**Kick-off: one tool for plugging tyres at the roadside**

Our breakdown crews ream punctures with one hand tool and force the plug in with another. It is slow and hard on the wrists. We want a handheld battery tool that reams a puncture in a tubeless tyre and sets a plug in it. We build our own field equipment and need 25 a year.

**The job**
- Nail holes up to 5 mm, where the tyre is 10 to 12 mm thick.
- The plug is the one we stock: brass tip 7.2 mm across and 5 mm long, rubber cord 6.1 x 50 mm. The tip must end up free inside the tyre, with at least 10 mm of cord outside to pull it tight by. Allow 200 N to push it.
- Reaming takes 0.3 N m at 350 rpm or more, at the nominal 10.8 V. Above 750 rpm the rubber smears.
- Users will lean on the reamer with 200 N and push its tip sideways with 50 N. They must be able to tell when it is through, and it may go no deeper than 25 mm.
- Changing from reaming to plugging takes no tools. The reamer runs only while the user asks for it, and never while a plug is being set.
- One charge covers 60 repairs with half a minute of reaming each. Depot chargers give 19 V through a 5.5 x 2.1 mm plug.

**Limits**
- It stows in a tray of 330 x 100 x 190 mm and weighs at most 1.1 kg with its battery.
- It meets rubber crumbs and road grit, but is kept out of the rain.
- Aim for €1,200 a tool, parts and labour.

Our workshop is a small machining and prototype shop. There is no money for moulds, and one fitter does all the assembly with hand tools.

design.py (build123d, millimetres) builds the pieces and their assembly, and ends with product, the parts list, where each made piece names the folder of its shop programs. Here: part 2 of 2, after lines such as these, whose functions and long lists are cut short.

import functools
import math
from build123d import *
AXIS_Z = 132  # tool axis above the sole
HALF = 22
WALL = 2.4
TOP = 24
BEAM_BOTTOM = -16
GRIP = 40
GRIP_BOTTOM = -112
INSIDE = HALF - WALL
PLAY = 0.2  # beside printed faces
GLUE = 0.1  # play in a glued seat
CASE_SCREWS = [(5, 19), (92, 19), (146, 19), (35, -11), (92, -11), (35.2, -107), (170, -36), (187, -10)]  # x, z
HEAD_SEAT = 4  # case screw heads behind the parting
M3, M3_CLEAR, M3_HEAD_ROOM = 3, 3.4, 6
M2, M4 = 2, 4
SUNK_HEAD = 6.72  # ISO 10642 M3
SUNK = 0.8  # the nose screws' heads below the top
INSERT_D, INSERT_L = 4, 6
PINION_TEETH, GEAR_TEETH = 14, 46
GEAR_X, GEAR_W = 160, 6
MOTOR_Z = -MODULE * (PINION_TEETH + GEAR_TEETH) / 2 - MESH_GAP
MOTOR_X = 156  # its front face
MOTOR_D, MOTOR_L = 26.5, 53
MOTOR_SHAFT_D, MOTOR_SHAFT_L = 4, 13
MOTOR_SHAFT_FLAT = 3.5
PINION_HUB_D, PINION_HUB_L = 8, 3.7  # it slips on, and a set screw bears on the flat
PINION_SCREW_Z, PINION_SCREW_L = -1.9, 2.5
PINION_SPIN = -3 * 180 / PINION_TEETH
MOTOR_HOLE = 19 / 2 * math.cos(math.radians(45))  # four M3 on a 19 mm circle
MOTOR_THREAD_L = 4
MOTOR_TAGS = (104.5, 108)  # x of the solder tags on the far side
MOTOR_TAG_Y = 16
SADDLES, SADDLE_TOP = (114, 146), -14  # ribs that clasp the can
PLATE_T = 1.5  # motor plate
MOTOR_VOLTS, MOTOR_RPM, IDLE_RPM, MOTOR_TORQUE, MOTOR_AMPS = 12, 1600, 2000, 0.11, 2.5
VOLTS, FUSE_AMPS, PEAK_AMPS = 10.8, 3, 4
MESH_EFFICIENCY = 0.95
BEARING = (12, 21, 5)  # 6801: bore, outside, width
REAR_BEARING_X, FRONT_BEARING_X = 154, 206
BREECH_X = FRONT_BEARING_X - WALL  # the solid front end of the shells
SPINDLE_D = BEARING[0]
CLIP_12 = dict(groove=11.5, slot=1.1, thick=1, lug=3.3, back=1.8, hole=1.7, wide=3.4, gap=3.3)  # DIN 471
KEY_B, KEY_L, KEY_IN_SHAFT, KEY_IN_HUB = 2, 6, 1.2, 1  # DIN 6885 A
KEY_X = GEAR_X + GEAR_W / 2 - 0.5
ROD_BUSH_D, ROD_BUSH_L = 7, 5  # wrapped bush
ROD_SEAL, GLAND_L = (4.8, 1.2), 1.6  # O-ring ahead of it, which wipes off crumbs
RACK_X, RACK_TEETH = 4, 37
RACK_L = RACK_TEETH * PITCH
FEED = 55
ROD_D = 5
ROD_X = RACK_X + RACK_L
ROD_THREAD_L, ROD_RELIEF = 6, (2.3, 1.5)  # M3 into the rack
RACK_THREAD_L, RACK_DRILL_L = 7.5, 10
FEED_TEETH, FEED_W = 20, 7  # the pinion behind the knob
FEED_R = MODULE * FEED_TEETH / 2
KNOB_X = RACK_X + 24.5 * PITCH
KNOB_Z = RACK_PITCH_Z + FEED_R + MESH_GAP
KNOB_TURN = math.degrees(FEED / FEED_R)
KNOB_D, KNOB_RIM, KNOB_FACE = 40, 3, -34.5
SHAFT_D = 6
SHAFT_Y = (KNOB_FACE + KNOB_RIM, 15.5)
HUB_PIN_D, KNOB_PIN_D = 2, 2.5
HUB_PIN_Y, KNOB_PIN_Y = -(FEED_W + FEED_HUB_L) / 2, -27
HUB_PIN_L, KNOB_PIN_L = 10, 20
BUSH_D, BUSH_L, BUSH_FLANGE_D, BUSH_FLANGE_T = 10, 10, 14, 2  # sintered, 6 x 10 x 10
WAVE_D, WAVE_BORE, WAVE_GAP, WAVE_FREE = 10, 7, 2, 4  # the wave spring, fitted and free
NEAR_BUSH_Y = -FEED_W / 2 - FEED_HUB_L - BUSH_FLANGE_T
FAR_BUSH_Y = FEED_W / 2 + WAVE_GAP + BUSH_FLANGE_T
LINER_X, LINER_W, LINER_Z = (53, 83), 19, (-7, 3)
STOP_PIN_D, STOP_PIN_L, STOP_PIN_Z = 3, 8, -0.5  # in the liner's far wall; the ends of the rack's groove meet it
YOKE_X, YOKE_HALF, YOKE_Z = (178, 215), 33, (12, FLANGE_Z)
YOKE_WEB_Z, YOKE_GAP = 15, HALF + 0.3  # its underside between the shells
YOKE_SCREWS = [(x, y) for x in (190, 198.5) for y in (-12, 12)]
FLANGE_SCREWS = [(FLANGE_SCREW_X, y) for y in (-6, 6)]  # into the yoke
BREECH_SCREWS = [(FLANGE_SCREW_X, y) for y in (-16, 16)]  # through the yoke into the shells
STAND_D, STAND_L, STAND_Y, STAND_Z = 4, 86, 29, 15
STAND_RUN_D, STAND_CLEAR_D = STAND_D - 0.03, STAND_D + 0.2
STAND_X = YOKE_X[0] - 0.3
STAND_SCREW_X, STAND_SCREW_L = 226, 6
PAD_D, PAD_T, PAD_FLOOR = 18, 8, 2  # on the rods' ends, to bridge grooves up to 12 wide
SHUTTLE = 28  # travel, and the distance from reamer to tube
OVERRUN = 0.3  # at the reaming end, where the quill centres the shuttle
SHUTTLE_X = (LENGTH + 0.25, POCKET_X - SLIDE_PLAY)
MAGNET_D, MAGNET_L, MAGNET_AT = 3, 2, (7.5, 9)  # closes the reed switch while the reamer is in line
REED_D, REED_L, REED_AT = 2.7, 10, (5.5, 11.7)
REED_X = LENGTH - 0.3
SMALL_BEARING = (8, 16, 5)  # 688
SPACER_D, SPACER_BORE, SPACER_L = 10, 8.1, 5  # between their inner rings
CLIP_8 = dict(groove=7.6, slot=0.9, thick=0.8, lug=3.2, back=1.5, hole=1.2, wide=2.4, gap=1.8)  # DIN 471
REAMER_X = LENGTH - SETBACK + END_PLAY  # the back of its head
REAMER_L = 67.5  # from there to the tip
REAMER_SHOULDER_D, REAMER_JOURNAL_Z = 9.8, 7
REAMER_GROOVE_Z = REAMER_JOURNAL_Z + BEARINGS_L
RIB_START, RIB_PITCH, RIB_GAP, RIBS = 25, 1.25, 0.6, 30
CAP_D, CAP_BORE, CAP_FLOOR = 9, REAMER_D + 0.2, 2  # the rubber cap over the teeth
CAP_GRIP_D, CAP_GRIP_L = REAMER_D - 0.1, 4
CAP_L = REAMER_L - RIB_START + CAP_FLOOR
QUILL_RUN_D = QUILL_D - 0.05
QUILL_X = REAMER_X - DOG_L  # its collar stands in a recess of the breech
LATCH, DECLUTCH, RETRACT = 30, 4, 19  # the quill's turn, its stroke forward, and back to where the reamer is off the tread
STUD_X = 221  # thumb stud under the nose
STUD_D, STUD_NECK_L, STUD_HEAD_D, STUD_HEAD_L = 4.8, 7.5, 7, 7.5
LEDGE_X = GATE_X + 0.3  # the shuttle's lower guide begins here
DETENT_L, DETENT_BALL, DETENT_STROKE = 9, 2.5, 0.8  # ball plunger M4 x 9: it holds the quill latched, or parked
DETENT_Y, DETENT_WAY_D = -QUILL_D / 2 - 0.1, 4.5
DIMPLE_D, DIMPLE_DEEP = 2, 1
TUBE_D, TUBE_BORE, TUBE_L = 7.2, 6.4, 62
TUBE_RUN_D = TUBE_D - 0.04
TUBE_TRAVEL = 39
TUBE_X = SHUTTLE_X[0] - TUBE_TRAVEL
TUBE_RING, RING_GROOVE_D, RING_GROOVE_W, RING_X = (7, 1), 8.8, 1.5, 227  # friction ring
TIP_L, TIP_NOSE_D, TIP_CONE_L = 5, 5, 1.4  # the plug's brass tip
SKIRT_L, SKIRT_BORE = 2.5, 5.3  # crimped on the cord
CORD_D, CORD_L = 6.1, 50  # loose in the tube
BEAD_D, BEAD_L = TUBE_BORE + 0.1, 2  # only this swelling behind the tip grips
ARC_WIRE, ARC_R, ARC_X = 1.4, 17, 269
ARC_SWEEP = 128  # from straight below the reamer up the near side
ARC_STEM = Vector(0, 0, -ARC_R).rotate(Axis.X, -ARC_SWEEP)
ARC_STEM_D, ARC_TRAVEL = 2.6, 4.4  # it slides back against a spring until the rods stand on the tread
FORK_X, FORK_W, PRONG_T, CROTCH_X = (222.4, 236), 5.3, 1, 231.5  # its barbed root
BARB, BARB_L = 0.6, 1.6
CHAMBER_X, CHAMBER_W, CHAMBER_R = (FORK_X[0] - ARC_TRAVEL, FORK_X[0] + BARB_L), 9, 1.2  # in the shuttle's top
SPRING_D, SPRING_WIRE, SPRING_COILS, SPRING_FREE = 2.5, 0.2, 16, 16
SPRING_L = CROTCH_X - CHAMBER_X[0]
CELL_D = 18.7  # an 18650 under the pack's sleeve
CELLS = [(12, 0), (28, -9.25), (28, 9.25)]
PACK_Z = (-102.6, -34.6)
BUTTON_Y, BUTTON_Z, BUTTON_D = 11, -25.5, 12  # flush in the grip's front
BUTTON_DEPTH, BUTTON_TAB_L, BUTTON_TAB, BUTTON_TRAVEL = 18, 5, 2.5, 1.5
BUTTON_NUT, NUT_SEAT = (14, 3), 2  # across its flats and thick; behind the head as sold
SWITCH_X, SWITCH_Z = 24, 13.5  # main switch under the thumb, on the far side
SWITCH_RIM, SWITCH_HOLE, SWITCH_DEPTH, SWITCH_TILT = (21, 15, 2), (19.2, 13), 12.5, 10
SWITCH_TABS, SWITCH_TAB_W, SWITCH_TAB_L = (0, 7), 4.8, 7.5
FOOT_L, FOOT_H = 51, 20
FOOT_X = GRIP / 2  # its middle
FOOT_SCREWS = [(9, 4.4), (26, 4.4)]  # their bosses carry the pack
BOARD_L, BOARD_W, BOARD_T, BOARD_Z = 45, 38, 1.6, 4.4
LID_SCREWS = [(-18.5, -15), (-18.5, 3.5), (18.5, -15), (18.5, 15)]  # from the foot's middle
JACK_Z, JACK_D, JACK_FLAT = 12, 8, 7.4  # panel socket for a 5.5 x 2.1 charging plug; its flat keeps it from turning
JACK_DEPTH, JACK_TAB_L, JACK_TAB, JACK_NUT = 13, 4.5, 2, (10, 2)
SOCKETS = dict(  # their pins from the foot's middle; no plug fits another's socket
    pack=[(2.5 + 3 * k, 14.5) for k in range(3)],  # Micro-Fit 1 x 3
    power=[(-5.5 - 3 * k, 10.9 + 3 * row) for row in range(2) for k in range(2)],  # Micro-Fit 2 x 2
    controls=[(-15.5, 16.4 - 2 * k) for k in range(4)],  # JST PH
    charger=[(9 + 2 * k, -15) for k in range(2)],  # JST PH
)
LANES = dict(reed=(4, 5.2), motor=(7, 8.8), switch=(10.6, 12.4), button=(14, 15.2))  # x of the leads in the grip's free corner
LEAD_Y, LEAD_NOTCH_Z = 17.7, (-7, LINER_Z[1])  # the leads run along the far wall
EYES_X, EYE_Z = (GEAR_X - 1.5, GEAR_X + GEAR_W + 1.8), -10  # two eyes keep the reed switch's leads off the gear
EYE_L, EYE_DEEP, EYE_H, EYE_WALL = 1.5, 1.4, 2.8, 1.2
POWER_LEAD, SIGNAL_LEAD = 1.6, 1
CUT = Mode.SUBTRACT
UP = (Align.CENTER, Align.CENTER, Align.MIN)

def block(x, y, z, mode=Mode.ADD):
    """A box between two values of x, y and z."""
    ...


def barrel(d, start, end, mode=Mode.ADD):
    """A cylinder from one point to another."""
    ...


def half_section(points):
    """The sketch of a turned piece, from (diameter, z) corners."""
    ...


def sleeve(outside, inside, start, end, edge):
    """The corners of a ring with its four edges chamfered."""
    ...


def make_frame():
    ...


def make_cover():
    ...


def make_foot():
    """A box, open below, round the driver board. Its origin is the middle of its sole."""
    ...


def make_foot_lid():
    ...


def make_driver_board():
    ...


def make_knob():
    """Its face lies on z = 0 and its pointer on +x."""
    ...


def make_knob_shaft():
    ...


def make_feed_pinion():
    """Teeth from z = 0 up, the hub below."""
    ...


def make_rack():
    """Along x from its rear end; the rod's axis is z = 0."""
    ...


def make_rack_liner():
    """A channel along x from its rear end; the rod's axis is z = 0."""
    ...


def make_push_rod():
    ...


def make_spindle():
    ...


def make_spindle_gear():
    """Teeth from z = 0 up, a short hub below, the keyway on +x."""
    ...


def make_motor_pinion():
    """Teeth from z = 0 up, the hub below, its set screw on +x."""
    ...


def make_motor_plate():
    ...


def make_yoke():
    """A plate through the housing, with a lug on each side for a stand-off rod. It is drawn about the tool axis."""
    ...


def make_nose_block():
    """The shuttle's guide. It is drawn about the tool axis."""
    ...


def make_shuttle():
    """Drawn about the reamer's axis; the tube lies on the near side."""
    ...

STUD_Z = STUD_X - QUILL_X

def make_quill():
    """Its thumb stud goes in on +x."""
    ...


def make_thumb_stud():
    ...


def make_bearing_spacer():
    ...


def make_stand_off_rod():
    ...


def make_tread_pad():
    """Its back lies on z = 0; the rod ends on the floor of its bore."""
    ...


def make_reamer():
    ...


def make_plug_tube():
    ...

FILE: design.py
def make_depth_arc():
    """A nylon feeler that meets the tread when the reamer is through. It is drawn about the reamer's axis."""
    ahead, lowest, half = Vector(1, 0, 0), Vector(ARC_X, 0, -ARC_R), FORK_W / 2
    with BuildPart() as arc:
        with BuildSketch(Plane(lowest, z_dir=(0, 1, 0))):
            Circle(ARC_WIRE / 2)
        revolve(axis=Axis((0, 0, 0), -ahead), revolution_arc=ARC_SWEEP)
        barrel(ARC_STEM_D, ARC_STEM + ahead * FORK_X[1], ARC_STEM + ahead * (ARC_X + ARC_WIRE / 2))
        prong = [
            (FORK_X[1], half), (CHAMBER_X[1], half), (CHAMBER_X[1], half + BARB), (FORK_X[0], half),
            (FORK_X[0], half - PRONG_T), (CROTCH_X, half - PRONG_T),
        ]
        with BuildSketch(Plane(ARC_STEM)):
            Polygon(*prong, *[(x, -y) for x, y in prong[::-1]], align=None)
        extrude(amount=ARC_STEM_D / 2, both=True)
    return arc.part


def make_arc_spring():
    """At its fitted length."""
    with BuildPart() as spring:
        Cylinder(SPRING_D / 2, SPRING_L, align=UP)
        Cylinder(SPRING_D / 2 - SPRING_WIRE, SPRING_L, align=UP, mode=CUT)
    return spring.part


# Bought pieces


def make_motor():
    """The front face lies on z = 0, the can below it."""
    rear = -MOTOR_L
    with BuildPart() as motor:
        revolve(half_section([
            (0, rear), (MOTOR_D - 1.2, rear), (MOTOR_D, rear + 0.6), (MOTOR_D, rear + 1.9), (MOTOR_D - 0.6, rear + 1.9),
            (MOTOR_D - 0.6, rear + 2.1), (MOTOR_D, rear + 2.1), (MOTOR_D, -0.8), (MOTOR_D - 1.6, 0), (0, 0),
        ]), Axis.Z)
        barrel(MOTOR_SHAFT_D + 0.06, (0, 0, 0), (0, 0, -8), CUT)
        with GridLocations(2 * MOTOR_HOLE, 2 * MOTOR_HOLE, 2, 2):
            Cylinder(M3 / 2, 2 * MOTOR_THREAD_L, mode=CUT)
        for x in MOTOR_TAGS:
            block((-1.4, 1.4), (MOTOR_D / 2 - 1, MOTOR_TAG_Y + 1.2), (x - MOTOR_X - 0.25, x - MOTOR_X + 0.25))
    return motor.part


def make_motor_shaft():
    """Its flat lies on +x."""
    with BuildPart() as shaft:
        barrel(MOTOR_SHAFT_D - 0.02, (0, 0, -7.9), (0, 0, MOTOR_SHAFT_L))
        chamfer(shaft.edges().group_by(Axis.Z)[-1], 0.3)
        block((MOTOR_SHAFT_FLAT - MOTOR_SHAFT_D / 2, MOTOR_SHAFT_D), (-MOTOR_SHAFT_D, MOTOR_SHAFT_D), (0.8, MOTOR_SHAFT_L), CUT)
    return shaft.part


def make_inner_ring(size):
    inside, outside, width = size
    with BuildPart() as ring:
        revolve(half_section(sleeve(inside + 0.32 * (outside - inside), inside, 0, width, 0.1)), Axis.Z)
    return ring.part


def make_outer_ring(size):
    """With its two shields."""
    inside, outside, width = size
    lip, race = (inside + share * (outside - inside) for share in (0.35, 0.72))
    with BuildPart() as ring:
        revolve(half_section([
            (lip, 0.2), (race, 0.2), (race, 0), (outside - 0.4, 0), (outside, 0.2),
            (outside, width - 0.2), (outside - 0.4, width), (race, width), (race, width - 0.2), (lip, width - 0.2),
        ]), Axis.Z)
    return ring.part


def make_circlip(size):
    """As it sits in its groove, the gap on -y."""
    inner, across = size["groove"] / 2, (size["gap"] + size["wide"]) / 2
    with BuildPart() as clip:
        with BuildSketch() as flat:
            with Locations((0, 0.2 * size["back"])):
                Circle(inner + 0.8 * size["back"])
            with Locations((-across, -0.6 * inner), (across, -0.6 * inner)):
                Rectangle(size["wide"], inner + size["lug"], align=(Align.CENTER, Align.MAX))
            Circle(inner + size["lug"], mode=Mode.INTERSECT)
            Circle(inner, mode=CUT)
            Rectangle(size["gap"], inner + 2 * size["lug"], align=(Align.CENTER, Align.MAX), mode=CUT)
            fillet(flat.vertices(), 0.15 * size["back"])
            down = math.sqrt((inner + size["lug"] - size["hole"]) ** 2 - across**2)
            with Locations((-across, -down), (across, -down)):
                Circle(size["hole"] / 2, mode=CUT)
        extrude(amount=size["thick"])
    return clip.part


def make_key():
    with BuildPart() as key:
        with BuildSketch():
            SlotOverall(KEY_L, KEY_B)
        extrude(amount=KEY_B)
    return key.part


def make_ring(outside, inside, length, edge=0.1):
    """Bushes and washers, from z = 0 up."""
    with BuildPart() as ring:
        revolve(half_section(sleeve(outside, inside, 0, length, edge)), Axis.Z)
    return ring.part


def make_insert():
    with BuildPart() as insert:
        barrel(INSERT_D, (0, 0, 0), (0, 0, -INSERT_L))
        barrel(M3, (0, 0, 0), (0, 0, -INSERT_L), CUT)
    return insert.part


def make_knob_bush():
    """The flange's underside lies on z = 0."""
    with BuildPart() as bush:
        revolve(half_section(sleeve(BUSH_D, SHAFT_D, BUSH_FLANGE_T - BUSH_L, BUSH_FLANGE_T, 0.3)), Axis.Z)
        revolve(half_section([(BUSH_D - 1, 0), (BUSH_FLANGE_D, 0), (BUSH_FLANGE_D, BUSH_FLANGE_T), (BUSH_D - 1, BUSH_FLANGE_T)]), Axis.Z)
    return bush.part


def make_o_ring(size):
    inside, cord = size
    with BuildPart() as ring:
        Torus((inside + cord) / 2, cord / 2)
    return ring.part


def make_spring_pin(d, length):
    with BuildPart() as pin:
        revolve(half_section(sleeve(d, 0.6 * d, -length, 0, 0.15)), Axis.Z)
        block((-0.06 * d, 0.06 * d), (-d, 0), (-length, 0), CUT)
    return pin.part


def make_stop_pin():
    """The end that goes in first lies on z = 0."""
    with BuildPart() as pin:
        revolve(half_section([(0, 0), (STOP_PIN_D - 0.27, 0), (STOP_PIN_D, 0.5), (STOP_PIN_D, STOP_PIN_L), (0, STOP_PIN_L)]), Axis.Z)
        fillet(pin.edges().filter_by(GeomType.CIRCLE).sort_by(Axis.Z)[-1], 0.24)
    return pin.part


def make_screw(d, length, head, key, key_deep):
    """A socket screw whose shank runs down from z = 0; head: the corners of the head from the shank up."""
    crown = head[-1][1]
    with BuildPart() as screw:
        revolve(half_section([(0, -length), (0.76 * d, -length), (d, 0.12 * d - length), *head, (0, crown)]), Axis.Z)
        with BuildSketch(Plane.XY.offset(crown)):
            RegularPolygon(key / 2, 6, major_radius=False)
        extrude(amount=-key_deep, mode=CUT)
    return screw.part


def make_cap_screw(length):
    return make_screw(M3, length, [(M3, 0), (5.5, 0), (5.5, 2.7), (5, 3)], 2.5, 1.65)


def make_button_screw(length):
    return make_screw(M3, length, [(M3, 0), (5.7, 0), (5.7, 0.25), (5.2, 0.66), (4.1, 1.25), (2.6, 1.65)], 2, 1)


def make_sunk_screw(length):
    return make_screw(M3, length, [(M3, (M3 - SUNK_HEAD) / 2), (SUNK_HEAD, 0)], 2, 1.3)


def make_set_screw(d, length, key):
    return make_screw(d, length, [(d, 0)], key, 0.38 * length)


def make_detent_body():
    """Its nose lies on z = 0, the body below it."""
    with BuildPart() as body:
        barrel(M4, (0, 0, 0), (0, 0, -DETENT_L))
        chamfer(body.edges().filter_by(GeomType.CIRCLE), 0.3)
        barrel(DETENT_BALL - 0.03, (0, 0, 0), (0, 0, -0.15), CUT)
        barrel(DETENT_BALL + 0.1, (0, 0, -0.15), (0, 0, -0.6 * DETENT_L), CUT)
        block((-M4, M4), (-0.3, 0.3), (-DETENT_L, 0.7 - DETENT_L), CUT)
    return body.part


def make_detent_ball():
    """Right out of the body's nose."""
    with BuildPart() as ball:
        with Locations((0, 0, DETENT_STROKE - DETENT_BALL / 2)):
            Sphere(DETENT_BALL / 2)
    return ball.part


def make_pellet(d, length):
    """Magnet and reed switch, from z = 0 up."""
    with BuildPart() as pellet:
        Cylinder(d / 2, length, align=UP)
    return pellet.part


def make_plug():
    """The rubber cord; the shoulder of its tip lies on z = 0."""
    bead_end = -SKIRT_L - BEAD_L
    with BuildPart() as plug:
        revolve(half_section([
            (0, -CORD_L), (CORD_D - 1, -CORD_L), (CORD_D, 0.5 - CORD_L), (CORD_D, bead_end - 1), (BEAD_D, bead_end),
            (BEAD_D, -SKIRT_L), (SKIRT_BORE, -SKIRT_L), (SKIRT_BORE, SKIRT_L), (0, SKIRT_L),
        ]), Axis.Z)
    return plug.part


def make_plug_tip():
    """Its shoulder lies on z = 0 and bears on the tube's mouth; later it anchors on the tyre's liner."""
    skirt_d = TUBE_BORE - 0.1
    with BuildPart() as tip:
        revolve(half_section([
            (0, SKIRT_L), (SKIRT_BORE, SKIRT_L), (SKIRT_BORE, -SKIRT_L), (skirt_d, -SKIRT_L), (skirt_d, 0), (TUBE_RUN_D - 0.2, 0),
            (TUBE_RUN_D, 0.2), (TUBE_RUN_D, TIP_L - TIP_CONE_L), (TIP_NOSE_D, TIP_L), (0, TIP_L),
        ]), Axis.Z)
    return tip.part


def make_reamer_cap():
    """Its mouth lies on z = 0. It is drawn gripping there only."""
    floor = CAP_L - CAP_FLOOR
    with BuildPart() as cap:
        revolve(half_section([
            (CAP_GRIP_D, 0), (CAP_D, 0), (CAP_D, CAP_L), (0, CAP_L), (0, floor), (CAP_BORE, floor),
            (CAP_BORE, CAP_GRIP_L), (CAP_GRIP_D, CAP_GRIP_L),
        ]), Axis.Z)
    return cap.part


def make_battery_pack():
    with BuildPart() as pack:
        with BuildSketch():
            Polygon(*CELLS, align=None)
            offset(amount=CELL_D / 2)
        extrude(amount=PACK_Z[1] - PACK_Z[0])
        chamfer(pack.faces().filter_by(Axis.Z).edges(), 0.6)
    return pack.part


def make_button_body():
    """The head's underside lies on z = 0."""
    with BuildPart() as body:
        revolve(half_section([
            (0, -BUTTON_DEPTH), (10, -BUTTON_DEPTH), (10, -12), (BUTTON_D, -12), (BUTTON_D, 0), (14, 0), (14, 0.7), (12.4, 1.5),
            (9.2, 1.5), (9.2, -2.6), (0, -2.6),
        ]), Axis.Z)
        for x in (-BUTTON_TAB, BUTTON_TAB):
            block((x - 0.25, x + 0.25), (-1.1, 1.1), (-BUTTON_DEPTH - BUTTON_TAB_L, -BUTTON_DEPTH))
    return body.part


def make_button():
    with BuildPart() as button:
        barrel(9, (0, 0, -1), (0, 0, 1.8))
        fillet(button.edges().sort_by(Axis.Z)[-1], 0.25)
    return button.part


def make_switch_body():
    """The rim's underside lies on z = 0; two wedges snap behind the wall."""
    length, width = SWITCH_HOLE
    with BuildPart() as body:
        Box(*SWITCH_RIM, align=UP)
        fillet(body.edges().filter_by(Axis.Z), 1)
        chamfer(body.faces().sort_by(Axis.Z)[-1].edges(), 0.5)
        with Locations((0, 0, -SWITCH_DEPTH)):
            Box(length - 0.3, width - 0.3, SWITCH_DEPTH, align=UP)
        with BuildSketch(Plane.XZ):
            end = length / 2 - 0.2
            Polygon((end, -0.8), (end + 0.75, -2.9), (end, -8), align=None)
            mirror(about=Plane.YZ)
        extrude(amount=0.22 * width, both=True)
        with Locations((0, 0, -4.6)):
            Box(length - 2.3, width - 1.7, SWITCH_DEPTH, align=UP, mode=CUT)
        barrel(1.3, (0, 0.4 - width / 2, SWITCH_RIM[2] / 2), (0, width / 2 - 0.4, SWITCH_RIM[2] / 2), CUT)
        with Locations(*[(x, 0, -SWITCH_DEPTH - SWITCH_TAB_L) for x in SWITCH_TABS]):
            Box(0.8, SWITCH_TAB_W, SWITCH_TAB_L, align=UP)
    return body.part


def make_switch_rocker():
    """Switched off."""
    r, half, hollow = SWITCH_HOLE[0] / 2 - 1.3, SWITCH_HOLE[1] / 2, 1.3
    end = hollow + r * math.tan(math.radians(SWITCH_TILT))
    with BuildPart() as level:
        with BuildSketch(Plane.XZ):
            Circle(r)
            Polygon((0, hollow), (-r, end), (-r, -2), (r, -2), (r, end), align=None, mode=Mode.INTERSECT)
        extrude(amount=half - 1, both=True)
        barrel(1.2, (0, 0.45 - half, 0), (0, half - 0.45, 0))
    with BuildPart() as rocker:
        with Locations(Location((0, 0, SWITCH_RIM[2] / 2), (0, -SWITCH_TILT, 0))):
            add(level.part)
    return rocker.part


def make_charging_socket():
    """The flange's underside lies on z = 0, the thread's flat on -x."""
    with BuildPart() as socket:
        revolve(half_section([
            (0, -JACK_DEPTH), (JACK_D - 0.8, -JACK_DEPTH), (JACK_D - 0.8, -8), (JACK_D, -8), (JACK_D, 0), (10, 0), (10, 1), (9.2, 1.4),
            (5.7, 1.4), (5.7, -8.2), (2, -8.2), (2, -0.3), (1.2, 0.3), (0, 0.3),
        ]), Axis.Z)
        block((-JACK_D, JACK_D / 2 - JACK_FLAT), (-JACK_D, JACK_D), (-JACK_DEPTH, 0), CUT)
        for y in (-JACK_TAB, JACK_TAB):
            block((-1, 1), (y - 0.2, y + 0.2), (-JACK_DEPTH - JACK_TAB_L, -JACK_DEPTH))
    return socket.part


def make_panel_nut(d, flats, thick):
    """Behind a panel whose outside lies on z = 0."""
    with BuildPart() as nut:
        with BuildSketch(Plane.XY.offset(-NUT_SEAT)):
            RegularPolygon(flats / 2, 6, major_radius=False)
            Circle(d / 2 + 0.04, mode=CUT)
        extrude(amount=-thick)
    return nut.part


# Places, with heights from the tool axis


def point(x, y=0, z=0):
    return [x, y, AXIS_Z + z]


def at(x=0, y=0, z=0, turn=(0, 0, 0)):
    return Location(point(x, y, z), turn)


def forward(x, y=0, z=0, spin=0):
    """The piece's z points at the tyre, its x down."""
    return at(x, y, z, (0, 90, spin))


def across(x, y, z, side=1):
    """The piece's z points to the far side (1) or the near side (-1), its x up."""
    return Location(Plane(point(x, y, z), x_dir=(0, 0, 1), z_dir=(0, side, 0)))


def in_foot(x, y, z, turn=(0, 0, 0)):
    return Location((FOOT_X + x, y, z), turn)


def thread(male, d, pitch, start, end):
    return {"male": male, "d": d, "pitch": pitch, "from": list(start), "to": list(end)}


def copies(name, count, first=1):
    return [f"{name}-{k}" for k in range(first, first + count)]


def put(what, way, travel):
    return {"put": what if isinstance(what, list) else [what], "from": way, "travel": travel}


def lead(d, *way):
    """A black lead through points (x, y, z, direction) of the frame."""
    return {"d": d, "finish": "black rubber", "through": [["frame", point(x, y, z), heading] for x, y, z, heading in way]}


FRONT, BACK, FAR, NEAR, ABOVE, BELOW = [1, 0, 0], [-1, 0, 0], [0, 1, 0], [0, -1, 0], [0, 0, 1], [0, 0, -1]
FLIPPED = (180, 0, 0)


def socket_pin(name, pin, height=0):
    """Where a lead leaves the board, or that far above it."""
    x, y = SOCKETS[name][pin]
    return FOOT_X + x, y, BOARD_Z + BOARD_T + height - AXIS_Z, ABOVE


def up_the_grip(name, pin, x):
    return [socket_pin(name, pin), socket_pin(name, pin, 12), (x, LEAD_Y, PACK_Z[0] + 2, ABOVE)]


def behind_the_rack(name, pin, x, z, bend=7):
    return [*up_the_grip(name, pin, x), (x, LEAD_Y, z - bend, ABOVE), (x + bend, LEAD_Y, z, FRONT)]


def motor_lead(pin, z, tag_x, bend=7):
    return lead(
        POWER_LEAD, *behind_the_rack("power", 1 - pin, LANES["motor"][pin], z), (tag_x - bend, LEAD_Y, z, FRONT),
        (tag_x, LEAD_Y - 0.5, z - bend, BELOW), (tag_x, MOTOR_TAG_Y, MOTOR_Z + 1.4, BELOW),
    )


def switch_lead(pin):
    x, tab_x, tab_y = LANES["switch"][pin], SWITCH_X - SWITCH_TABS[1 - pin], HALF - SWITCH_DEPTH - SWITCH_TAB_L / 2
    return lead(
        POWER_LEAD, *up_the_grip("power", 3 - pin, x), (x, LEAD_Y, PACK_Z[1] + 4, ABOVE), (x, tab_y, BEAM_BOTTOM + 4, ABOVE),
        (tab_x, tab_y, SWITCH_Z - SWITCH_TAB_W / 2, ABOVE),
    )


def reed_lead(pin):
    drop, beside = 1.3 * pin, 1.1 * (0.5 - pin)
    return lead(
        SIGNAL_LEAD, *behind_the_rack("controls", 2 + pin, LANES["reed"][pin], -drop), (SADDLES[0], LEAD_Y, -drop, FRONT),
        *[(x, INSIDE - EYE_DEEP / 2, EYE_Z + beside, FRONT) for x in (SADDLES[1], EYES_X[1] + EYE_L)],
        (YOKE_X[0] + 5, LEAD_Y, -drop, FRONT), (BREECH_X - 1, REED_AT[0], REED_AT[1] + beside, FRONT),
        (REED_X - REED_L, REED_AT[0], REED_AT[1] + beside, FRONT),
    )


def button_lead(pin, bend=7):
    x, tab_x, z = LANES["button"][pin], GRIP - BUTTON_DEPTH - 3.5 + 2 * pin, BUTTON_Z + BUTTON_TAB * (1 - 2 * pin)
    return lead(SIGNAL_LEAD, *up_the_grip("controls", pin, x), (x, LEAD_Y, z - bend, ABOVE), (tab_x, BUTTON_Y + 1.1, z, NEAR))


def pack_lead(pin, d):
    start = socket_pin("pack", pin)
    return lead(d, start, (*start[:2], PACK_Z[0], ABOVE))


def charge_lead(pin):
    x, y = socket_pin("charger", pin)[:2]
    tab_y, tab_z = JACK_TAB * (1 - 2 * pin), JACK_Z + 1 - AXIS_Z
    crest = (x, (y + tab_y) / 2, tab_z + 3.5, FAR)
    return lead(SIGNAL_LEAD, socket_pin("charger", pin), socket_pin("charger", pin, 6), crest, (x, tab_y, tab_z, BELOW))


if __name__ == "__main__":
    insert, knob_bush, stand_off_rod, set_screw = make_insert(), make_knob_bush(), make_stand_off_rod(), make_set_screw(M4, STAND_SCREW_L, 2)
    inner_ring, outer_ring, circlip = make_inner_ring(BEARING), make_outer_ring(BEARING), make_circlip(CLIP_12)
    small_inner_ring, small_outer_ring = make_inner_ring(SMALL_BEARING), make_outer_ring(SMALL_BEARING)
    tread_pad = make_tread_pad()
    case_screw, nose_screw, lid_screw = make_cap_screw(10), make_sunk_screw(8), make_sunk_screw(12)
    foot_screw, motor_screw, breech_screw = make_button_screw(8), make_button_screw(5), make_sunk_screw(16)
    spindle_bearings = [forward(x) for x in (REAR_BEARING_X, FRONT_BEARING_X)]
    journal_x = REAMER_X + REAMER_JOURNAL_Z
    reamer_bearings = [forward(journal_x + along) for along in (0, SMALL_BEARING[2] + SPACER_L)]
    button_place, switch_place = forward(GRIP, BUTTON_Y, BUTTON_Z), across(SWITCH_X, HALF, SWITCH_Z) * Rot(0, 0, -90)
    pinion_place, quill_place = forward(GEAR_X, 0, MOTOR_Z, PINION_SPIN), forward(QUILL_X, spin=-LATCH)
    ball_y = -QUILL_RUN_D / 2 - math.sqrt(DETENT_BALL**2 - DIMPLE_D**2) / 2
    spring_ends = [point(x, ARC_STEM.Y, ARC_STEM.Z) for x in (CHAMBER_X[0], CROTCH_X)]

    assembly = Compound(children=[
        at() * make_frame(),  # Frame-1
        at() * make_cover(),  # Cover-1
        *[across(x, 0, z) * insert for x, z in CASE_SCREWS],  # Insert
        *[at(x, y, GRIP_BOTTOM, FLIPPED) * insert for x, y in FOOT_SCREWS],  # Insert
        *[in_foot(x, y, BOARD_Z + BOARD_T, FLIPPED) * insert for x, y in LID_SCREWS],  # Insert
        *[at(x, y, YOKE_WEB_Z) * insert for x, y in BREECH_SCREWS],  # Insert
        *[across(x, HEAD_SEAT, z) * case_screw for x, z in CASE_SCREWS],  # Case screw
        in_foot(0, 0, 0) * make_foot(),  # Foot-1
        *[at(x, y, GRIP_BOTTOM - WALL, FLIPPED) * foot_screw for x, y in FOOT_SCREWS],  # Foot screw
        in_foot(0, 0, BOARD_Z) * make_driver_board(),  # Driver board-1
        in_foot(0, 0, 0) * make_foot_lid(),  # Foot lid-1
        *[in_foot(x, y, PLAY, FLIPPED) * lid_screw for x, y in LID_SCREWS],  # Lid screw
        at(z=PACK_Z[0]) * make_battery_pack(),  # Battery pack-1
        button_place * make_button_body(),  # Button body-1
        button_place * make_button(),  # Button-1
        forward(GRIP - WALL + NUT_SEAT, BUTTON_Y, BUTTON_Z) * make_panel_nut(BUTTON_D, *BUTTON_NUT),  # Button nut-1
        switch_place * make_switch_body(),  # Switch body-1
        switch_place * make_switch_rocker(),  # Switch rocker-1
        in_foot(FOOT_L / 2, 0, JACK_Z, (0, 90, 0)) * make_charging_socket(),  # Charging socket-1
        in_foot(FOOT_L / 2 - WALL + NUT_SEAT, 0, JACK_Z, (0, 90, 90)) * make_panel_nut(JACK_D, *JACK_NUT),  # Socket nut-1
        forward(REED_X - REED_L, *REED_AT) * make_pellet(REED_D, REED_L),  # Reed switch-1
        forward(MOTOR_X, 0, MOTOR_Z) * make_motor(),  # Motor-1
        forward(MOTOR_X, 0, MOTOR_Z, PINION_SPIN) * make_motor_shaft(),  # Motor shaft-1
        forward(MOTOR_X, 0, MOTOR_Z) * make_motor_plate(),  # Motor plate-1
        *[forward(MOTOR_X + PLATE_T, MOTOR_HOLE, MOTOR_Z + z) * motor_screw for z in (-MOTOR_HOLE, MOTOR_HOLE)],  # Motor screw
        pinion_place * make_motor_pinion(),  # Motor pinion-1

        pinion_place * Location((PINION_HUB_D / 2, 0, PINION_SCREW_Z), (0, 90, 0)) * make_set_screw(M2, PINION_SCREW_L, 0.9),  # Pinion screw-1
        forward(REAR_BEARING_X) * make_spindle(),  # Spindle-1
        forward(GEAR_X) * make_spindle_gear(),  # Spindle gear-1
        at(KEY_X, 0, KEY_IN_SHAFT - SPINDLE_D / 2, FLIPPED) * make_key(),  # Key-1
        *[place * inner_ring for place in spindle_bearings],  # Spindle bearing inner ring
        *[place * outer_ring for place in spindle_bearings],  # Spindle bearing outer ring
        *[forward(x, spin=180) * circlip for x in (GEAR_X + GEAR_W, FRONT_BEARING_X - CLIP_12["thick"])],  # Spindle circlip
        forward(REAR_BEARING_X) * make_ring(ROD_BUSH_D, ROD_D, ROD_BUSH_L, 0.2),  # Rod bush-1
        forward(REAR_BEARING_X + ROD_BUSH_L + GLAND_L / 2) * make_o_ring(ROD_SEAL),  # Rod O-ring-1
        at(RACK_X) * make_rack(),  # Rack-1
        forward(ROD_X) * make_push_rod(),  # Push rod-1
        at(LINER_X[0]) * make_rack_liner(),  # Rack liner-1
        across(KNOB_X, LINER_W / 2 - STOP_PIN_L, STOP_PIN_Z) * make_stop_pin(),  # Stop pin-1
        across(KNOB_X, SHAFT_Y[0], KNOB_Z) * make_knob_shaft(),  # Knob shaft-1
        across(KNOB_X, -FEED_W / 2, KNOB_Z) * make_feed_pinion(),  # Feed pinion-1
        at(KNOB_X, HUB_PIN_Y, KNOB_Z + HUB_PIN_L / 2, (0, 0, 90)) * make_spring_pin(HUB_PIN_D, HUB_PIN_L),  # Pinion pin-1
        across(KNOB_X, FEED_W / 2, KNOB_Z) * make_ring(WAVE_D, WAVE_BORE, WAVE_GAP),  # Wave spring-1
        across(KNOB_X, FAR_BUSH_Y, KNOB_Z, -1) * knob_bush,  # Knob bush-1
        across(KNOB_X, NEAR_BUSH_Y, KNOB_Z) * knob_bush,  # Knob bush-2
        across(KNOB_X, KNOB_FACE, KNOB_Z) * make_knob(),  # Knob-1
        at(KNOB_X, KNOB_PIN_Y, KNOB_Z + KNOB_PIN_L / 2, (0, 0, 90)) * make_spring_pin(KNOB_PIN_D, KNOB_PIN_L),  # Knob pin-1
        at() * make_yoke(),  # Yoke-1
        at() * make_nose_block(),  # Nose block-1
        *[at(x, y, TOP - SUNK) * nose_screw for x, y in FLANGE_SCREWS + YOKE_SCREWS],  # Nose screw
        *[at(x, y, TOP - SUNK) * breech_screw for x, y in BREECH_SCREWS],  # Breech screw
        *[forward(STAND_X, y, STAND_Z) * stand_off_rod for y in (-STAND_Y, STAND_Y)],  # Stand-off rod
        *[forward(STAND_X + STAND_L + PAD_FLOOR - PAD_T, y, STAND_Z) * tread_pad for y in (-STAND_Y, STAND_Y)],  # Tread pad
        *[at(STAND_SCREW_X, y, STAND_Z + STAND_RUN_D / 2 + STAND_SCREW_L) * set_screw for y in (-STAND_Y, STAND_Y)],  # Set screw
        at() * make_shuttle(),  # Shuttle-1
        across(STUD_X, DETENT_Y, 0) * make_detent_body(),  # Detent body-1
        across(STUD_X, ball_y - DETENT_STROKE + DETENT_BALL / 2, 0) * make_detent_ball(),  # Detent ball-1
        forward(SHUTTLE_X[0] + GLUE, *MAGNET_AT) * make_pellet(MAGNET_D, MAGNET_L),  # Magnet-1
        at() * make_depth_arc(),  # Depth arc-1
        forward(CHAMBER_X[0], ARC_STEM.Y, ARC_STEM.Z) * make_arc_spring(),  # Arc spring-1
        quill_place * make_quill(),  # Quill-1
        quill_place * Location((QUILL_RUN_D / 2, 0, STUD_Z), (0, 90, 0)) * make_thumb_stud(),  # Thumb stud-1
        *[place * small_inner_ring for place in reamer_bearings],  # Reamer bearing inner ring
        *[place * small_outer_ring for place in reamer_bearings],  # Reamer bearing outer ring
        forward(journal_x + SMALL_BEARING[2]) * make_bearing_spacer(),  # Bearing spacer-1
        forward(REAMER_X) * make_reamer(),  # Reamer-1
        forward(REAMER_X + REAMER_GROOVE_Z, spin=180) * make_circlip(CLIP_8),  # Reamer circlip-1
        forward(REAMER_X + RIB_START) * make_reamer_cap(),  # Reamer cap-1
        forward(RING_X, -SHUTTLE) * make_o_ring(TUBE_RING),  # Tube O-ring-1
        forward(TUBE_X, -SHUTTLE) * make_plug_tube(),  # Plug tube-1
        forward(TUBE_X + TUBE_L, -SHUTTLE) * make_plug(),  # Plug-1
        forward(TUBE_X + TUBE_L, -SHUTTLE) * make_plug_tip(),  # Plug tip-1
    ])

    RATIO = GEAR_TEETH / PINION_TEETH
    SPINDLE_TORQUE = MOTOR_TORQUE * RATIO * MESH_EFFICIENCY
    PEAK_TORQUE = SPINDLE_TORQUE * PEAK_AMPS / MOTOR_AMPS
    SPINDLE_RPM = (MOTOR_RPM - IDLE_RPM * (1 - VOLTS / MOTOR_VOLTS)) / RATIO
    BLACK, ORANGE, BLACK_STEEL = "#0c0c0c plastic", "#d9730a plastic", "blackened steel"
    BLACK_ANODISED, NICKEL_STEEL = "#101010 anodised aluminium", "#c4c7cb nickel steel"
    GEAR_MOTOR = f"planetary gear motor {MOTOR_D} mm, {MOTOR_VOLTS} V, {MOTOR_RPM} rpm, {MOTOR_TORQUE} N m, {MOTOR_AMPS} A"
    PUSH_BUTTON = "panel push button 12 mm, momentary, flush, 2 A, operating force 5.5 N"
    MAIN_SWITCH = "rectangular rocker switch 21 x 15, cut-out 19.2 x 13, 1-pole, 10 A"
    TYRE_PLUG = f"brass-tipped tyre plug, rubber cord {CORD_D} x {CORD_L}"
    PANEL_SOCKET = "panel DC socket 5.5 x 2.1, M8 x 0.75 with flat and nut, 30 V 3 A"
    BALL_PLUNGER = "ball plunger M4 x 9, slot, steel, 4 to 9 N"
    RELEASED = {"tube": TUBE_TRAVEL, "quill.turn": LATCH, "quill.slide": DECLUTCH}
    IN_LINE = {**RELEASED, "shuttle": SHUTTLE}

    product = {
        "name": "ReamPlug tyre reaming and plugging tool",
        "yearly": 25,
        "stands": False,
        "pieces": {
            "Frame": {"folder": "frame", "material": "PA12", "finish": BLACK},
            "Cover": {"folder": "cover", "material": "PETG", "finish": "#0c0c0c clear"},
            "Foot": {"folder": "foot", "material": "PA12", "finish": ORANGE},
            "Foot lid": {"folder": "foot_lid", "material": "PA12", "finish": ORANGE},
            "Knob": {"folder": "knob", "material": "PA12", "finish": ORANGE},
            "Driver board": {"folder": "driver_board", "material": "FR4", "finish": "green"},
            "Motor plate": {"folder": "motor_plate", "material": "steel DC01", "finish": BLACK_STEEL},
            "Motor pinion": {"folder": "motor_pinion", "material": "alloy steel 42CrMo4", "finish": NICKEL_STEEL},
            "Spindle gear": {"folder": "spindle_gear", "material": "alloy steel 42CrMo4", "finish": NICKEL_STEEL},
            "Spindle": {"folder": "spindle", "material": "alloy steel 42CrMo4", "finish": NICKEL_STEEL},
            "Rack": {"folder": "rack", "material": "steel C45", "finish": NICKEL_STEEL, "threads": [thread(False, M3, 0.5, (RACK_L, 0, 0), (RACK_L - RACK_THREAD_L, 0, 0))]},
            "Push rod": {"folder": "push_rod", "material": "stainless steel 420", "finish": "stainless steel", "threads": [thread(True, M3, 0.5, (0, 0, -ROD_THREAD_L), (0, 0, -ROD_RELIEF[1]))]},
            "Rack liner": {"folder": "rack_liner", "material": "aluminium 6061-T6", "finish": BLACK_ANODISED},
            "Knob shaft": {"folder": "knob_shaft", "material": "alloy steel 42CrMo4", "finish": BLACK_STEEL},
            "Feed pinion": {"folder": "feed_pinion", "material": "alloy steel 42CrMo4", "finish": NICKEL_STEEL},
            "Yoke": {"folder": "yoke", "material": "aluminium 6061-T6", "finish": BLACK_ANODISED},
            "Nose block": {"folder": "nose_block", "material": "aluminium 6061-T6", "finish": BLACK_ANODISED},
            "Stand-off rod": {"folder": "stand_off_rod", "material": "stainless steel 420", "finish": "stainless steel"},
            "Tread pad": {"folder": "tread_pad", "material": "aluminium 6061-T6", "finish": BLACK_ANODISED},
            "Shuttle": {"folder": "shuttle", "material": "aluminium 6061-T6", "finish": "#173a4a anodised aluminium"},
            "Quill": {"folder": "quill", "material": "stainless steel 303", "finish": "stainless steel"},
            "Bearing spacer": {"folder": "bearing_spacer", "material": "stainless steel 303", "finish": "stainless steel"},
            "Thumb stud": {"folder": "thumb_stud", "material": "free-cutting steel 11SMnPb30", "finish": BLACK_STEEL},
            "Reamer": {"folder": "reamer", "material": "tool steel O1", "finish": BLACK_STEEL},
            "Plug tube": {"folder": "plug_tube", "material": "brass C360", "finish": "brass"},
            "Depth arc": {"folder": "depth_arc", "material": "PA12", "finish": ORANGE, "flexible": True},
            "Arc spring": {"folder": "arc_spring", "material": "stainless steel 304", "finish": "stainless steel"},
            "Motor": {"bought": GEAR_MOTOR, "material": "steel", "finish": "#2c5288 paint", "grams": 135,
                      "threads": [thread(False, M3, 0.5, (x, y, 0), (x, y, -MOTOR_THREAD_L)) for x in (-MOTOR_HOLE, MOTOR_HOLE) for y in (-MOTOR_HOLE, MOTOR_HOLE)]},
            "Motor shaft": {"bought": GEAR_MOTOR, "material": "steel", "finish": "steel", "grams": 2},
            "Battery pack": {"bought": f"lithium-ion pack 3S1P 18650, {VOLTS} V, 2.5 Ah, 10 A, with protection and balancing board and thermistor", "material": "lithium-ion cells in a sleeve", "finish": BLACK, "grams": 150},
            "Button body": {"bought": PUSH_BUTTON, "material": "aluminium", "finish": BLACK_ANODISED, "grams": 3, "threads": [thread(True, BUTTON_D, 0.75, (0, 0, 0), (0, 0, -12))]},
            "Button": {"bought": PUSH_BUTTON, "material": "aluminium", "finish": BLACK_ANODISED, "grams": 0.4},
            "Button nut": {"bought": PUSH_BUTTON, "material": "steel", "finish": BLACK_STEEL, "grams": 1.1, "threads": [thread(False, BUTTON_D, 0.75, (0, 0, -NUT_SEAT), (0, 0, -NUT_SEAT - BUTTON_NUT[1]))]},
            "Switch body": {"bought": MAIN_SWITCH, "material": "pa66", "finish": BLACK, "grams": 3},
            "Switch rocker": {"bought": MAIN_SWITCH, "material": "pa66", "finish": BLACK, "grams": 1},
            "Charging socket": {"bought": PANEL_SOCKET, "material": "brass", "finish": "nickel brass", "grams": 2.5, "threads": [thread(True, JACK_D, 0.75, (0, 0, 0), (0, 0, -8))]},
            "Socket nut": {"bought": PANEL_SOCKET, "material": "brass", "finish": "nickel brass", "grams": 0.6, "threads": [thread(False, JACK_D, 0.75, (0, 0, -NUT_SEAT), (0, 0, -NUT_SEAT - JACK_NUT[1]))]},
            "Reed switch": {"bought": "cylindrical reed sensor 2.7 x 10, normally open, 30 V 0.25 A, with leads", "material": "pbt", "finish": BLACK, "grams": 0.2},
            "Magnet": {"bought": "MAGNET 3x2"},
            "Spindle bearing inner ring": {"bought": "BEARING 6801"},
            "Spindle bearing outer ring": {"bought": "BEARING 6801"},
            "Reamer bearing inner ring": {"bought": "BEARING 688"},
            "Reamer bearing outer ring": {"bought": "BEARING 688"},
            "Spindle circlip": {"bought": "shaft circlip DIN 471 12 x 1, groove 11.5 x 1.1", "material": "spring steel", "finish": "blackened spring steel", "grams": 0.5},
            "Reamer circlip": {"bought": "shaft circlip DIN 471 8 x 0.8, groove 7.6 x 0.9", "material": "spring steel", "finish": "blackened spring steel", "grams": 0.235},
            "Key": {"bought": "parallel key DIN6885 A 2 x 2 x 6, steel C45", "material": "steel C45", "finish": "bright steel", "grams": 0.17},
            "Rod bush": {"bought": "wrapped composite bush 5 x 7 x 5", "material": "mild steel strip with sintered bronze and PTFE lining", "finish": "tin-plated steel", "grams": 0.7},
            "Rod O-ring": {"bought": "ORING 4.8x1.2", "material": "rubber NBR"},
            "Tube O-ring": {"bought": "ORING 7x1", "material": "rubber NBR"},
            "Knob bush": {"bought": "flanged sintered bush 6 x 10 x 10, flange 14 x 2", "material": "sintered bronze SINT-A50, oil-soaked", "finish": "bronze", "grams": 4.3},
            "Wave spring": {"bought": f"multi-turn wave spring washer {WAVE_D} x {WAVE_BORE}, free length {WAVE_FREE}, 18 N at {WAVE_GAP}", "material": "spring steel", "finish": "spring steel", "grams": 0.2},
            "Pinion pin": {"bought": "slotted spring pin ISO 8752 2 x 10, heavy duty, 2.82 kN", "material": "spring steel", "finish": "oiled spring steel", "grams": 0.15, "flexible": True},
            "Knob pin": {"bought": "slotted spring pin ISO 8752 2.5 x 20, heavy duty, 4.38 kN", "material": "spring steel", "finish": "oiled spring steel", "grams": 0.46, "flexible": True},
            "Stop pin": {"bought": "hardened dowel pin 3 m6 x 8, steel, ISO 8734", "material": "hardened steel, 60 HRC", "finish": "ground steel", "grams": 0.44},
            "Detent body": {"bought": BALL_PLUNGER, "material": "mild steel", "finish": BLACK_STEEL, "grams": 0.67, "threads": [thread(True, M4, 0.7, (0, 0, -DETENT_L), (0, 0, 0))]},
            "Detent ball": {"bought": BALL_PLUNGER, "material": "hardened steel", "finish": "hardened steel", "grams": 0.06},
            "Plug": {"bought": TYRE_PLUG, "material": "rubber NR", "finish": "#4a2c1c rubber", "grams": 1.7},
            "Plug tip": {"bought": TYRE_PLUG, "material": "brass", "finish": "brass", "grams": 1.3},
            "Reamer cap": {"bought": f"rubber push-on cap for 6 mm shanks, outside {CAP_D}, cut to {CAP_L} long", "material": "rubber NBR", "finish": "black rubber", "grams": 1.9},
            "Insert": {"bought": "INSERT M3x6", "finish": "blackened brass"},
            "Case screw": {"bought": "ISO4762 M3x10", "finish": BLACK_STEEL},
            "Nose screw": {"bought": "ISO10642 M3x8", "finish": BLACK_STEEL},
            "Breech screw": {"bought": "ISO10642 M3x16", "finish": BLACK_STEEL},
            "Lid screw": {"bought": "ISO10642 M3x12", "finish": BLACK_STEEL},
            "Foot screw": {"bought": "ISO7380 M3x8", "finish": BLACK_STEEL},
            "Motor screw": {"bought": "ISO7380 M3x5", "finish": BLACK_STEEL},
            "Set screw": {"bought": "ISO4026 M4x6", "finish": BLACK_STEEL},
            "Pinion screw": {"bought": "ISO4026 M2x2.5", "finish": BLACK_STEEL},
        },
        "bodies": {
            "frame": ["Frame-1"],
            "rotor": ["Motor shaft-1", "Motor pinion-1", "Pinion screw-1"],
            "spindle": ["Spindle-1", "Spindle gear-1", "Key-1", "Rod bush-1", "Rod O-ring-1", *copies("Spindle bearing inner ring", 2), *copies("Spindle circlip", 2)],
            "ram": ["Rack-1", "Push rod-1"],
            "knob": ["Knob shaft-1", "Feed pinion-1", "Pinion pin-1", "Knob-1", "Knob pin-1"],
            "shuttle": ["Shuttle-1", "Detent body-1", "Magnet-1", "Tube O-ring-1", "Arc spring-1"],
            "quill": ["Quill-1", "Thumb stud-1", *copies("Reamer bearing outer ring", 2)],
            "reamer": ["Reamer-1", *copies("Reamer bearing inner ring", 2), "Bearing spacer-1", "Reamer circlip-1"],
            "cap": ["Reamer cap-1"],
            "arc": ["Depth arc-1"],
            "tube": ["Plug tube-1"],
            "plug": ["Plug-1", "Plug tip-1"],
            "ball": ["Detent ball-1"],
            "button": ["Button-1"],
            "rocker": ["Switch rocker-1"],
        },
        "joins": [
            # The knurled inserts are melted in
            *[[name, "Cover-1", "press"] for name in [*copies("Insert", 8), "Insert-15"]],
            *[[name, "Frame-1", "press"] for name in [*copies("Insert", 2, 9), "Insert-16"]],
            *[[name, "Foot-1", "press"] for name in copies("Insert", 4, 11)],
            # The wave spring also keeps both flanges home
            ["Knob bush-1", "Frame-1", "press"],
            ["Knob bush-2", "Cover-1", "press"],
            ["Stop pin-1", "Rack liner-1", "press"],
            ["Reed switch-1", "Frame-1", "glue"],
            ["Switch body-1", "Frame-1", "snap"],
            ["Thumb stud-1", "Quill-1", "press"],
            # The wrapped bush is sold oversize for its H7 seat, and drawn as fitted
            ["Rod bush-1", "Spindle-1", "press"],
            ["Spindle bearing inner ring-2", "Spindle-1", "press"],
            ["Pinion pin-1", "Feed pinion-1", "press"],
            ["Pinion pin-1", "Knob shaft-1", "press"],
            ["Knob pin-1", "Knob-1", "press"],
            ["Knob pin-1", "Knob shaft-1", "press"],
            *[[name, "Spindle-1", "snap"] for name in copies("Spindle circlip", 2)],
            ["Reamer circlip-1", "Reamer-1", "snap"],
            ["Magnet-1", "Shuttle-1", "glue"],
            # Retaining compound
            ["Spindle bearing inner ring-1", "Spindle-1", "glue"],
            *[[name, "Quill-1", "glue"] for name in copies("Reamer bearing outer ring", 2)],
            *[[f"Tread pad-{k}", f"Stand-off rod-{k}", "glue"] for k in (1, 2)],
            # Thread locker
            ["Push rod-1", "Rack-1", "glue"],
            ["Pinion screw-1", "Motor pinion-1", "glue"],
            ["Detent body-1", "Shuttle-1", "glue"],
            *[[name, "Motor-1", "glue"] for name in copies("Motor screw", 2)],
        ],
        "joints": [
            {"name": "motor", "type": "hinge", "on": "frame", "moves": "rotor", "at": point(GEAR_X, 0, MOTOR_Z), "axis": FRONT},
            {"name": "spindle", "type": "hinge", "on": "frame", "moves": "spindle", "at": point(GEAR_X), "axis": FRONT},
            {"name": "feed", "type": "slide", "on": "frame", "moves": "ram", "at": point(ROD_X), "axis": FRONT, "range": [0, FEED], "after": IN_LINE},
            {"name": "knob", "type": "hinge", "on": "frame", "moves": "knob", "at": point(KNOB_X, 0, KNOB_Z), "axis": NEAR, "range": [0, KNOB_TURN], "after": IN_LINE,
             "holds_by": ["Wave spring-1", "Feed pinion-1"]},
            {"name": "shuttle", "type": "slide", "on": "frame", "moves": "shuttle", "at": point(LEDGE_X), "axis": FAR, "range": [-OVERRUN, SHUTTLE], "after": RELEASED,
             "holds_by": ["Quill-1", "Frame-1"]},
            {"name": "quill", "type": "turn-slide", "on": "shuttle", "moves": "quill", "at": point(STUD_X), "axis": FRONT,
             "range": {"slide": [-RETRACT, DECLUTCH], "turn": [0, LATCH]}, "after": IN_LINE, "holds_by": ["Detent ball-1", "Quill-1"]},
            {"name": "reamer", "type": "hinge", "on": "quill", "moves": "reamer", "at": point(journal_x), "axis": FRONT},
            {"name": "cap", "type": "slide", "on": "reamer", "moves": "cap", "at": point(REAMER_X + RIB_START), "axis": FRONT, "range": [0, CAP_L], "comes_out": True,
             "holds_by": ["Reamer cap-1", "Reamer-1"]},
            {"name": "arc", "type": "slide", "on": "shuttle", "moves": "arc", "at": spring_ends[1], "axis": BACK, "range": [0, ARC_TRAVEL]},
            {"name": "tube", "type": "slide", "on": "shuttle", "moves": "tube", "at": point(RING_X, -SHUTTLE), "axis": FRONT, "range": [0, TUBE_TRAVEL], "comes_out": True,
             "holds_by": ["Tube O-ring-1", "Plug tube-1"]},
            {"name": "plug", "type": "slide", "on": "tube", "moves": "plug", "at": point(RING_X, -SHUTTLE), "axis": FRONT, "range": [0, CORD_L], "comes_out": True,
             "holds_by": ["Plug-1", "Plug tube-1"]},
            {"name": "detent", "type": "slide", "on": "shuttle", "moves": "ball", "at": point(STUD_X, ball_y), "axis": NEAR,
             "range": [ball_y - DETENT_Y + DETENT_BALL / 2 - DETENT_STROKE, ball_y - DETENT_Y + DETENT_BALL / 2]},
            {"name": "switch", "type": "hinge", "on": "frame", "moves": "rocker", "at": point(SWITCH_X, HALF + SWITCH_RIM[2] / 2, SWITCH_Z), "axis": ABOVE, "range": [0, 2 * SWITCH_TILT]},
            {"name": "button", "type": "slide", "on": "frame", "moves": "button", "at": point(GRIP, BUTTON_Y, BUTTON_Z), "axis": BACK, "range": [0, BUTTON_TRAVEL]},
        ],
        "stops": [
            {"joint": "feed", "at": 0, "between": ["Rack-1", "Stop pin-1"]},
            {"joint": "feed", "at": FEED, "between": ["Rack-1", "Stop pin-1"]},
            {"joint": "shuttle", "at": -OVERRUN, "between": ["Shuttle-1", "Nose block-1"]},
            {"joint": "shuttle", "at": SHUTTLE, "between": ["Shuttle-1", "Nose block-1"]},
            {"joint": "quill.slide", "at": DECLUTCH, "between": ["Thumb stud-1", "Shuttle-1"]},
            {"joint": "quill.slide", "at": -RETRACT, "between": ["Quill-1", "Frame-1"]},
            {"joint": "arc", "at": 0, "between": ["Depth arc-1", "Shuttle-1"]},
            {"joint": "arc", "at": ARC_TRAVEL, "between": ["Depth arc-1", "Shuttle-1"]},
            {"joint": "tube", "at": TUBE_TRAVEL, "between": ["Plug tube-1", "Shuttle-1"]},
        ],
        "springs": [{"copy": "Arc spring-1", "from": ["shuttle", spring_ends[0]], "to": ["arc", spring_ends[1]]}],
        "couples": [
            {"follows": "motor", "drive": "spindle", "ratio": -RATIO, "between": ["Motor pinion-1", "Spindle gear-1"]},
            {"follows": "feed", "drive": "knob", "ratio": math.radians(FEED_R), "between": ["Rack-1", "Feed pinion-1"]},
        ],
        "followers": [
            {"joint": "detent", "between": ["Detent ball-1", "Quill-1"], "toward": -1},
            {"joint": "reamer", "between": ["Reamer-1", "Spindle-1"], "pushed": True},
            {"joint": "plug", "between": ["Plug-1", "Push rod-1"], "pushed": True},
        ],
        "drives": [{"joint": "spindle", "by": ["Motor-1", "Motor shaft-1"], "rated": round(SPINDLE_TORQUE, 2),
                    "peak": round(PEAK_TORQUE, 2), "speed": round(6 * SPINDLE_RPM), "brake": False}],
        "tools": [{"on": "Reamer-1", "at": point(REAMER_X + REAMER_L), "payload_kg": 0.002}],
        # One rail: 10.8 V from the protected pack (10 A), by two leads and its thermistor's to socket J1 (8.5 A) and a resettable fuse (3 A held).
        # The main switch (10 A, two leads from J2) breaks the driver's and the motor's supply, and locks the tool off.
        # Motor: 2.5 A rated; the controller U1 chops it at 4 A through Q1 (8.5 A) at every start and stall; two leads from J2 (8.5 A). Power leads are 0.75 mm2.
        # Hold-to-run button and reed switch: 3 mA, two leads each from J3, in series; they carry the controller's supply.
        # The motor has power only while the switch is on, the button is held and the shuttle is at its reaming end. There is no brake and no encoder.
        # Charging: 18 to 24 V through the panel socket, two leads to J4, a fuse and a diode; U2 gives 1 A to 12.6 V, and stops if the pack is hot or cold.
        # Each lead from the grip is 30 longer than drawn and lies in the corner behind the pack, so that the board comes out to be unplugged
        "cables": [
            pack_lead(0, POWER_LEAD), pack_lead(1, POWER_LEAD), pack_lead(2, SIGNAL_LEAD),
            charge_lead(0), charge_lead(1),
            switch_lead(0), switch_lead(1),
            motor_lead(0, -3.2, MOTOR_TAGS[1]), motor_lead(1, -5.2, MOTOR_TAGS[0]),
            button_lead(0), button_lead(1),
            reed_lead(0), reed_lead(1),
        ],
        "order": [
            {"put": ["Frame-1"]},
            put(copies("Insert", 2, 9), BELOW, 8),
            put("Insert-16", ABOVE, 8),
            put("Knob bush-1", NEAR, 30),
            put("Reed switch-1", FRONT, 12),
            put(["Button body-1", "Button-1"], FRONT, 25),
            {"put": ["Button nut-1"], "path": [[-21.5, 0, 0], [0, -30, 0]]},
            put(["Switch body-1", "Switch rocker-1"], FAR, 22),
            {"group": "motor", "steps": [
                {"put": ["Motor-1", "Motor shaft-1"]},
                put("Motor plate-1", FRONT, 15),
                put(copies("Motor screw", 2), FRONT, 15),
                put("Motor pinion-1", FRONT, 14),
            ]},
            put("@motor", NEAR, 40),
            {"group": "ram", "steps": [{"put": ["Rack-1"]}, put("Push rod-1", FRONT, 8), put("Rack liner-1", BELOW, 8), put("Stop pin-1", FAR, 10)]},
            {"group": "spindle", "steps": [
                {"put": ["Spindle-1"]},
                put("Rod O-ring-1", BACK, 8),
                put("Rod bush-1", BACK, 7),
                put(["Spindle bearing inner ring-2", "Spindle bearing outer ring-2"], BACK, 60),
                put("Spindle circlip-2", BACK, 55),
                put("Spindle circlip-1", BACK, 16),
                put("Key-1", BELOW, 5),
                put("Spindle gear-1", BACK, 14),
                put(["Spindle bearing inner ring-1", "Spindle bearing outer ring-1"], BACK, 7),
                put("@ram", BACK, 44),
            ]},
            {**put("@spindle", NEAR, 40), "aside": {"Motor pinion-1": [GEAR_W + PLAY, 0, 0]}},
            put("Pinion screw-1", [0, math.sin(math.radians(PINION_SPIN)), -math.cos(math.radians(PINION_SPIN))], 6),
            {"group": "feed pinion", "steps": [
                {"put": ["Knob shaft-1"]},
                put("Feed pinion-1", FAR, 26),
                put("Pinion pin-1", ABOVE, 15),
                put("Wave spring-1", FAR, 12),
            ]},
            put("@feed pinion", NEAR, 30),
            put("Battery pack-1", NEAR, 40),
            {"group": "cover", "steps": [{"put": ["Cover-1"]}, put(copies("Insert", 8), FAR, 8), put("Insert-15", ABOVE, 8), put("Knob bush-2", FAR, 22)]},
            put("@cover", NEAR, 35),
            put(copies("Case screw", 8), FAR, 30),
            put("Knob-1", NEAR, 12),
            put("Knob pin-1", ABOVE, 30),
            {"group": "quill", "steps": [
                {"put": ["Quill-1"]},
                put("Thumb stud-1", [0, -math.sin(math.radians(LATCH)), -math.cos(math.radians(LATCH))], 6),
                put(["Reamer bearing inner ring-1", "Reamer bearing outer ring-1"], FRONT, 17),
                put("Bearing spacer-1", FRONT, 12),
                put(["Reamer bearing inner ring-2", "Reamer bearing outer ring-2"], FRONT, 7),
                put("Reamer-1", BACK, 72),
                put("Reamer circlip-1", FRONT, 48),
            ]},
            {"group": "shuttle", "steps": [
                {"put": ["Shuttle-1"]},
                put("Tube O-ring-1", BACK, 12),
                put("Magnet-1", BACK, 4),
                put("@quill", BACK, 70),
                put(["Detent body-1", "Detent ball-1"], NEAR, 30),
                put("Arc spring-1", ABOVE, 5),
            ]},
            {"group": "nose", "steps": [
                {"put": ["Nose block-1"]},
                put("@shuttle", BACK, 82),
                put("Depth arc-1", FRONT, 64),
                put("Yoke-1", BACK, 14),
                put(copies("Stand-off rod", 2), FRONT, 60),
                put(copies("Nose screw", 2), ABOVE, 12),
                put(copies("Set screw", 2), ABOVE, 10),
                put(copies("Tread pad", 2), FRONT, 10),
            ]},
            put("@nose", FRONT, 42),
            put(copies("Breech screw", 2), ABOVE, 20),
            put(copies("Nose screw", 4, 3), ABOVE, 12),
            {"group": "foot", "steps": [
                {"put": ["Foot-1"]},
                put(copies("Insert", 4, 11), BELOW, 14),
                put("Charging socket-1", FRONT, 20),
                {"put": ["Socket nut-1"], "path": [[-17, 0, 0], [0, 0, -20]]},
            ]},
            put("@foot", BELOW, 6),
            put(copies("Foot screw", 2), BELOW, 28),
            put("Driver board-1", BELOW, 20),
            put("Foot lid-1", BELOW, 6),
            put(copies("Lid screw", 4), BELOW, 14),
            {"group": "loaded tube", "steps": [{"put": ["Plug tube-1"]}, put(["Plug-1", "Plug tip-1"], FRONT, CORD_L + 2)]},
            put("@loaded tube", BACK, 34),
            put("Reamer cap-1", FRONT, CAP_L + 4),
        ],
        "show": [
            {"move": {"cap": CAP_L}, "seconds": 0.5},
            {"move": {"switch": 2 * SWITCH_TILT}, "seconds": 0.2},
            {"move": {"button": BUTTON_TRAVEL}, "seconds": 0.2},
            {"move": {"spindle": 1000}, "seconds": 1.5, "steady": True},
            {"move": {"button": 0}, "seconds": 0.2},
            {"move": {"tube": TUBE_TRAVEL}, "seconds": 0.5},
            {"move": {"quill.turn": LATCH}, "seconds": 0.3},
            {"move": {"quill.slide": DECLUTCH}, "seconds": 0.3},
            {"move": {"shuttle": SHUTTLE}, "seconds": 0.6},
            {"move": {"quill.slide": -RETRACT}, "seconds": 0.5},
            {"move": {"arc": ARC_TRAVEL}, "seconds": 0.3},
            {"move": {"knob": KNOB_TURN}, "seconds": 1.5},
            {"move": {"knob": 0, "arc": 0}, "seconds": 0.9},
        ],
        "spec": {
            "size": [292, 80, 164],
            "grams": 950,
            "volts": VOLTS,
            "work": [{"drive": "knob", "by": "hand", "out": "feed", "travel": FEED, "newtons": 200}],
            "loads": [
                {"joint": "spindle", "newton_metres": round(PEAK_TORQUE, 2)},
                {"joint": "knob", "newton_metres": 3},
                {"on": "Reamer-1", "newtons": 200, "way": BACK, "at": point(REAMER_X + REAMER_L)},
                {"on": "Reamer-1", "newtons": 50, "way": BELOW, "at": point(REAMER_X + REAMER_L)},
                {"on": "Shuttle-1", "newtons": 200, "way": FRONT, "at": point(SHUTTLE_X[0])},
                {"on": "Thumb stud-1", "newtons": 100, "way": NEAR, "at": list((quill_place * Pos(QUILL_RUN_D / 2 + STUD_NECK_L + STUD_HEAD_L / 2, 0, STUD_Z)).position)},
            ],
        },
    }
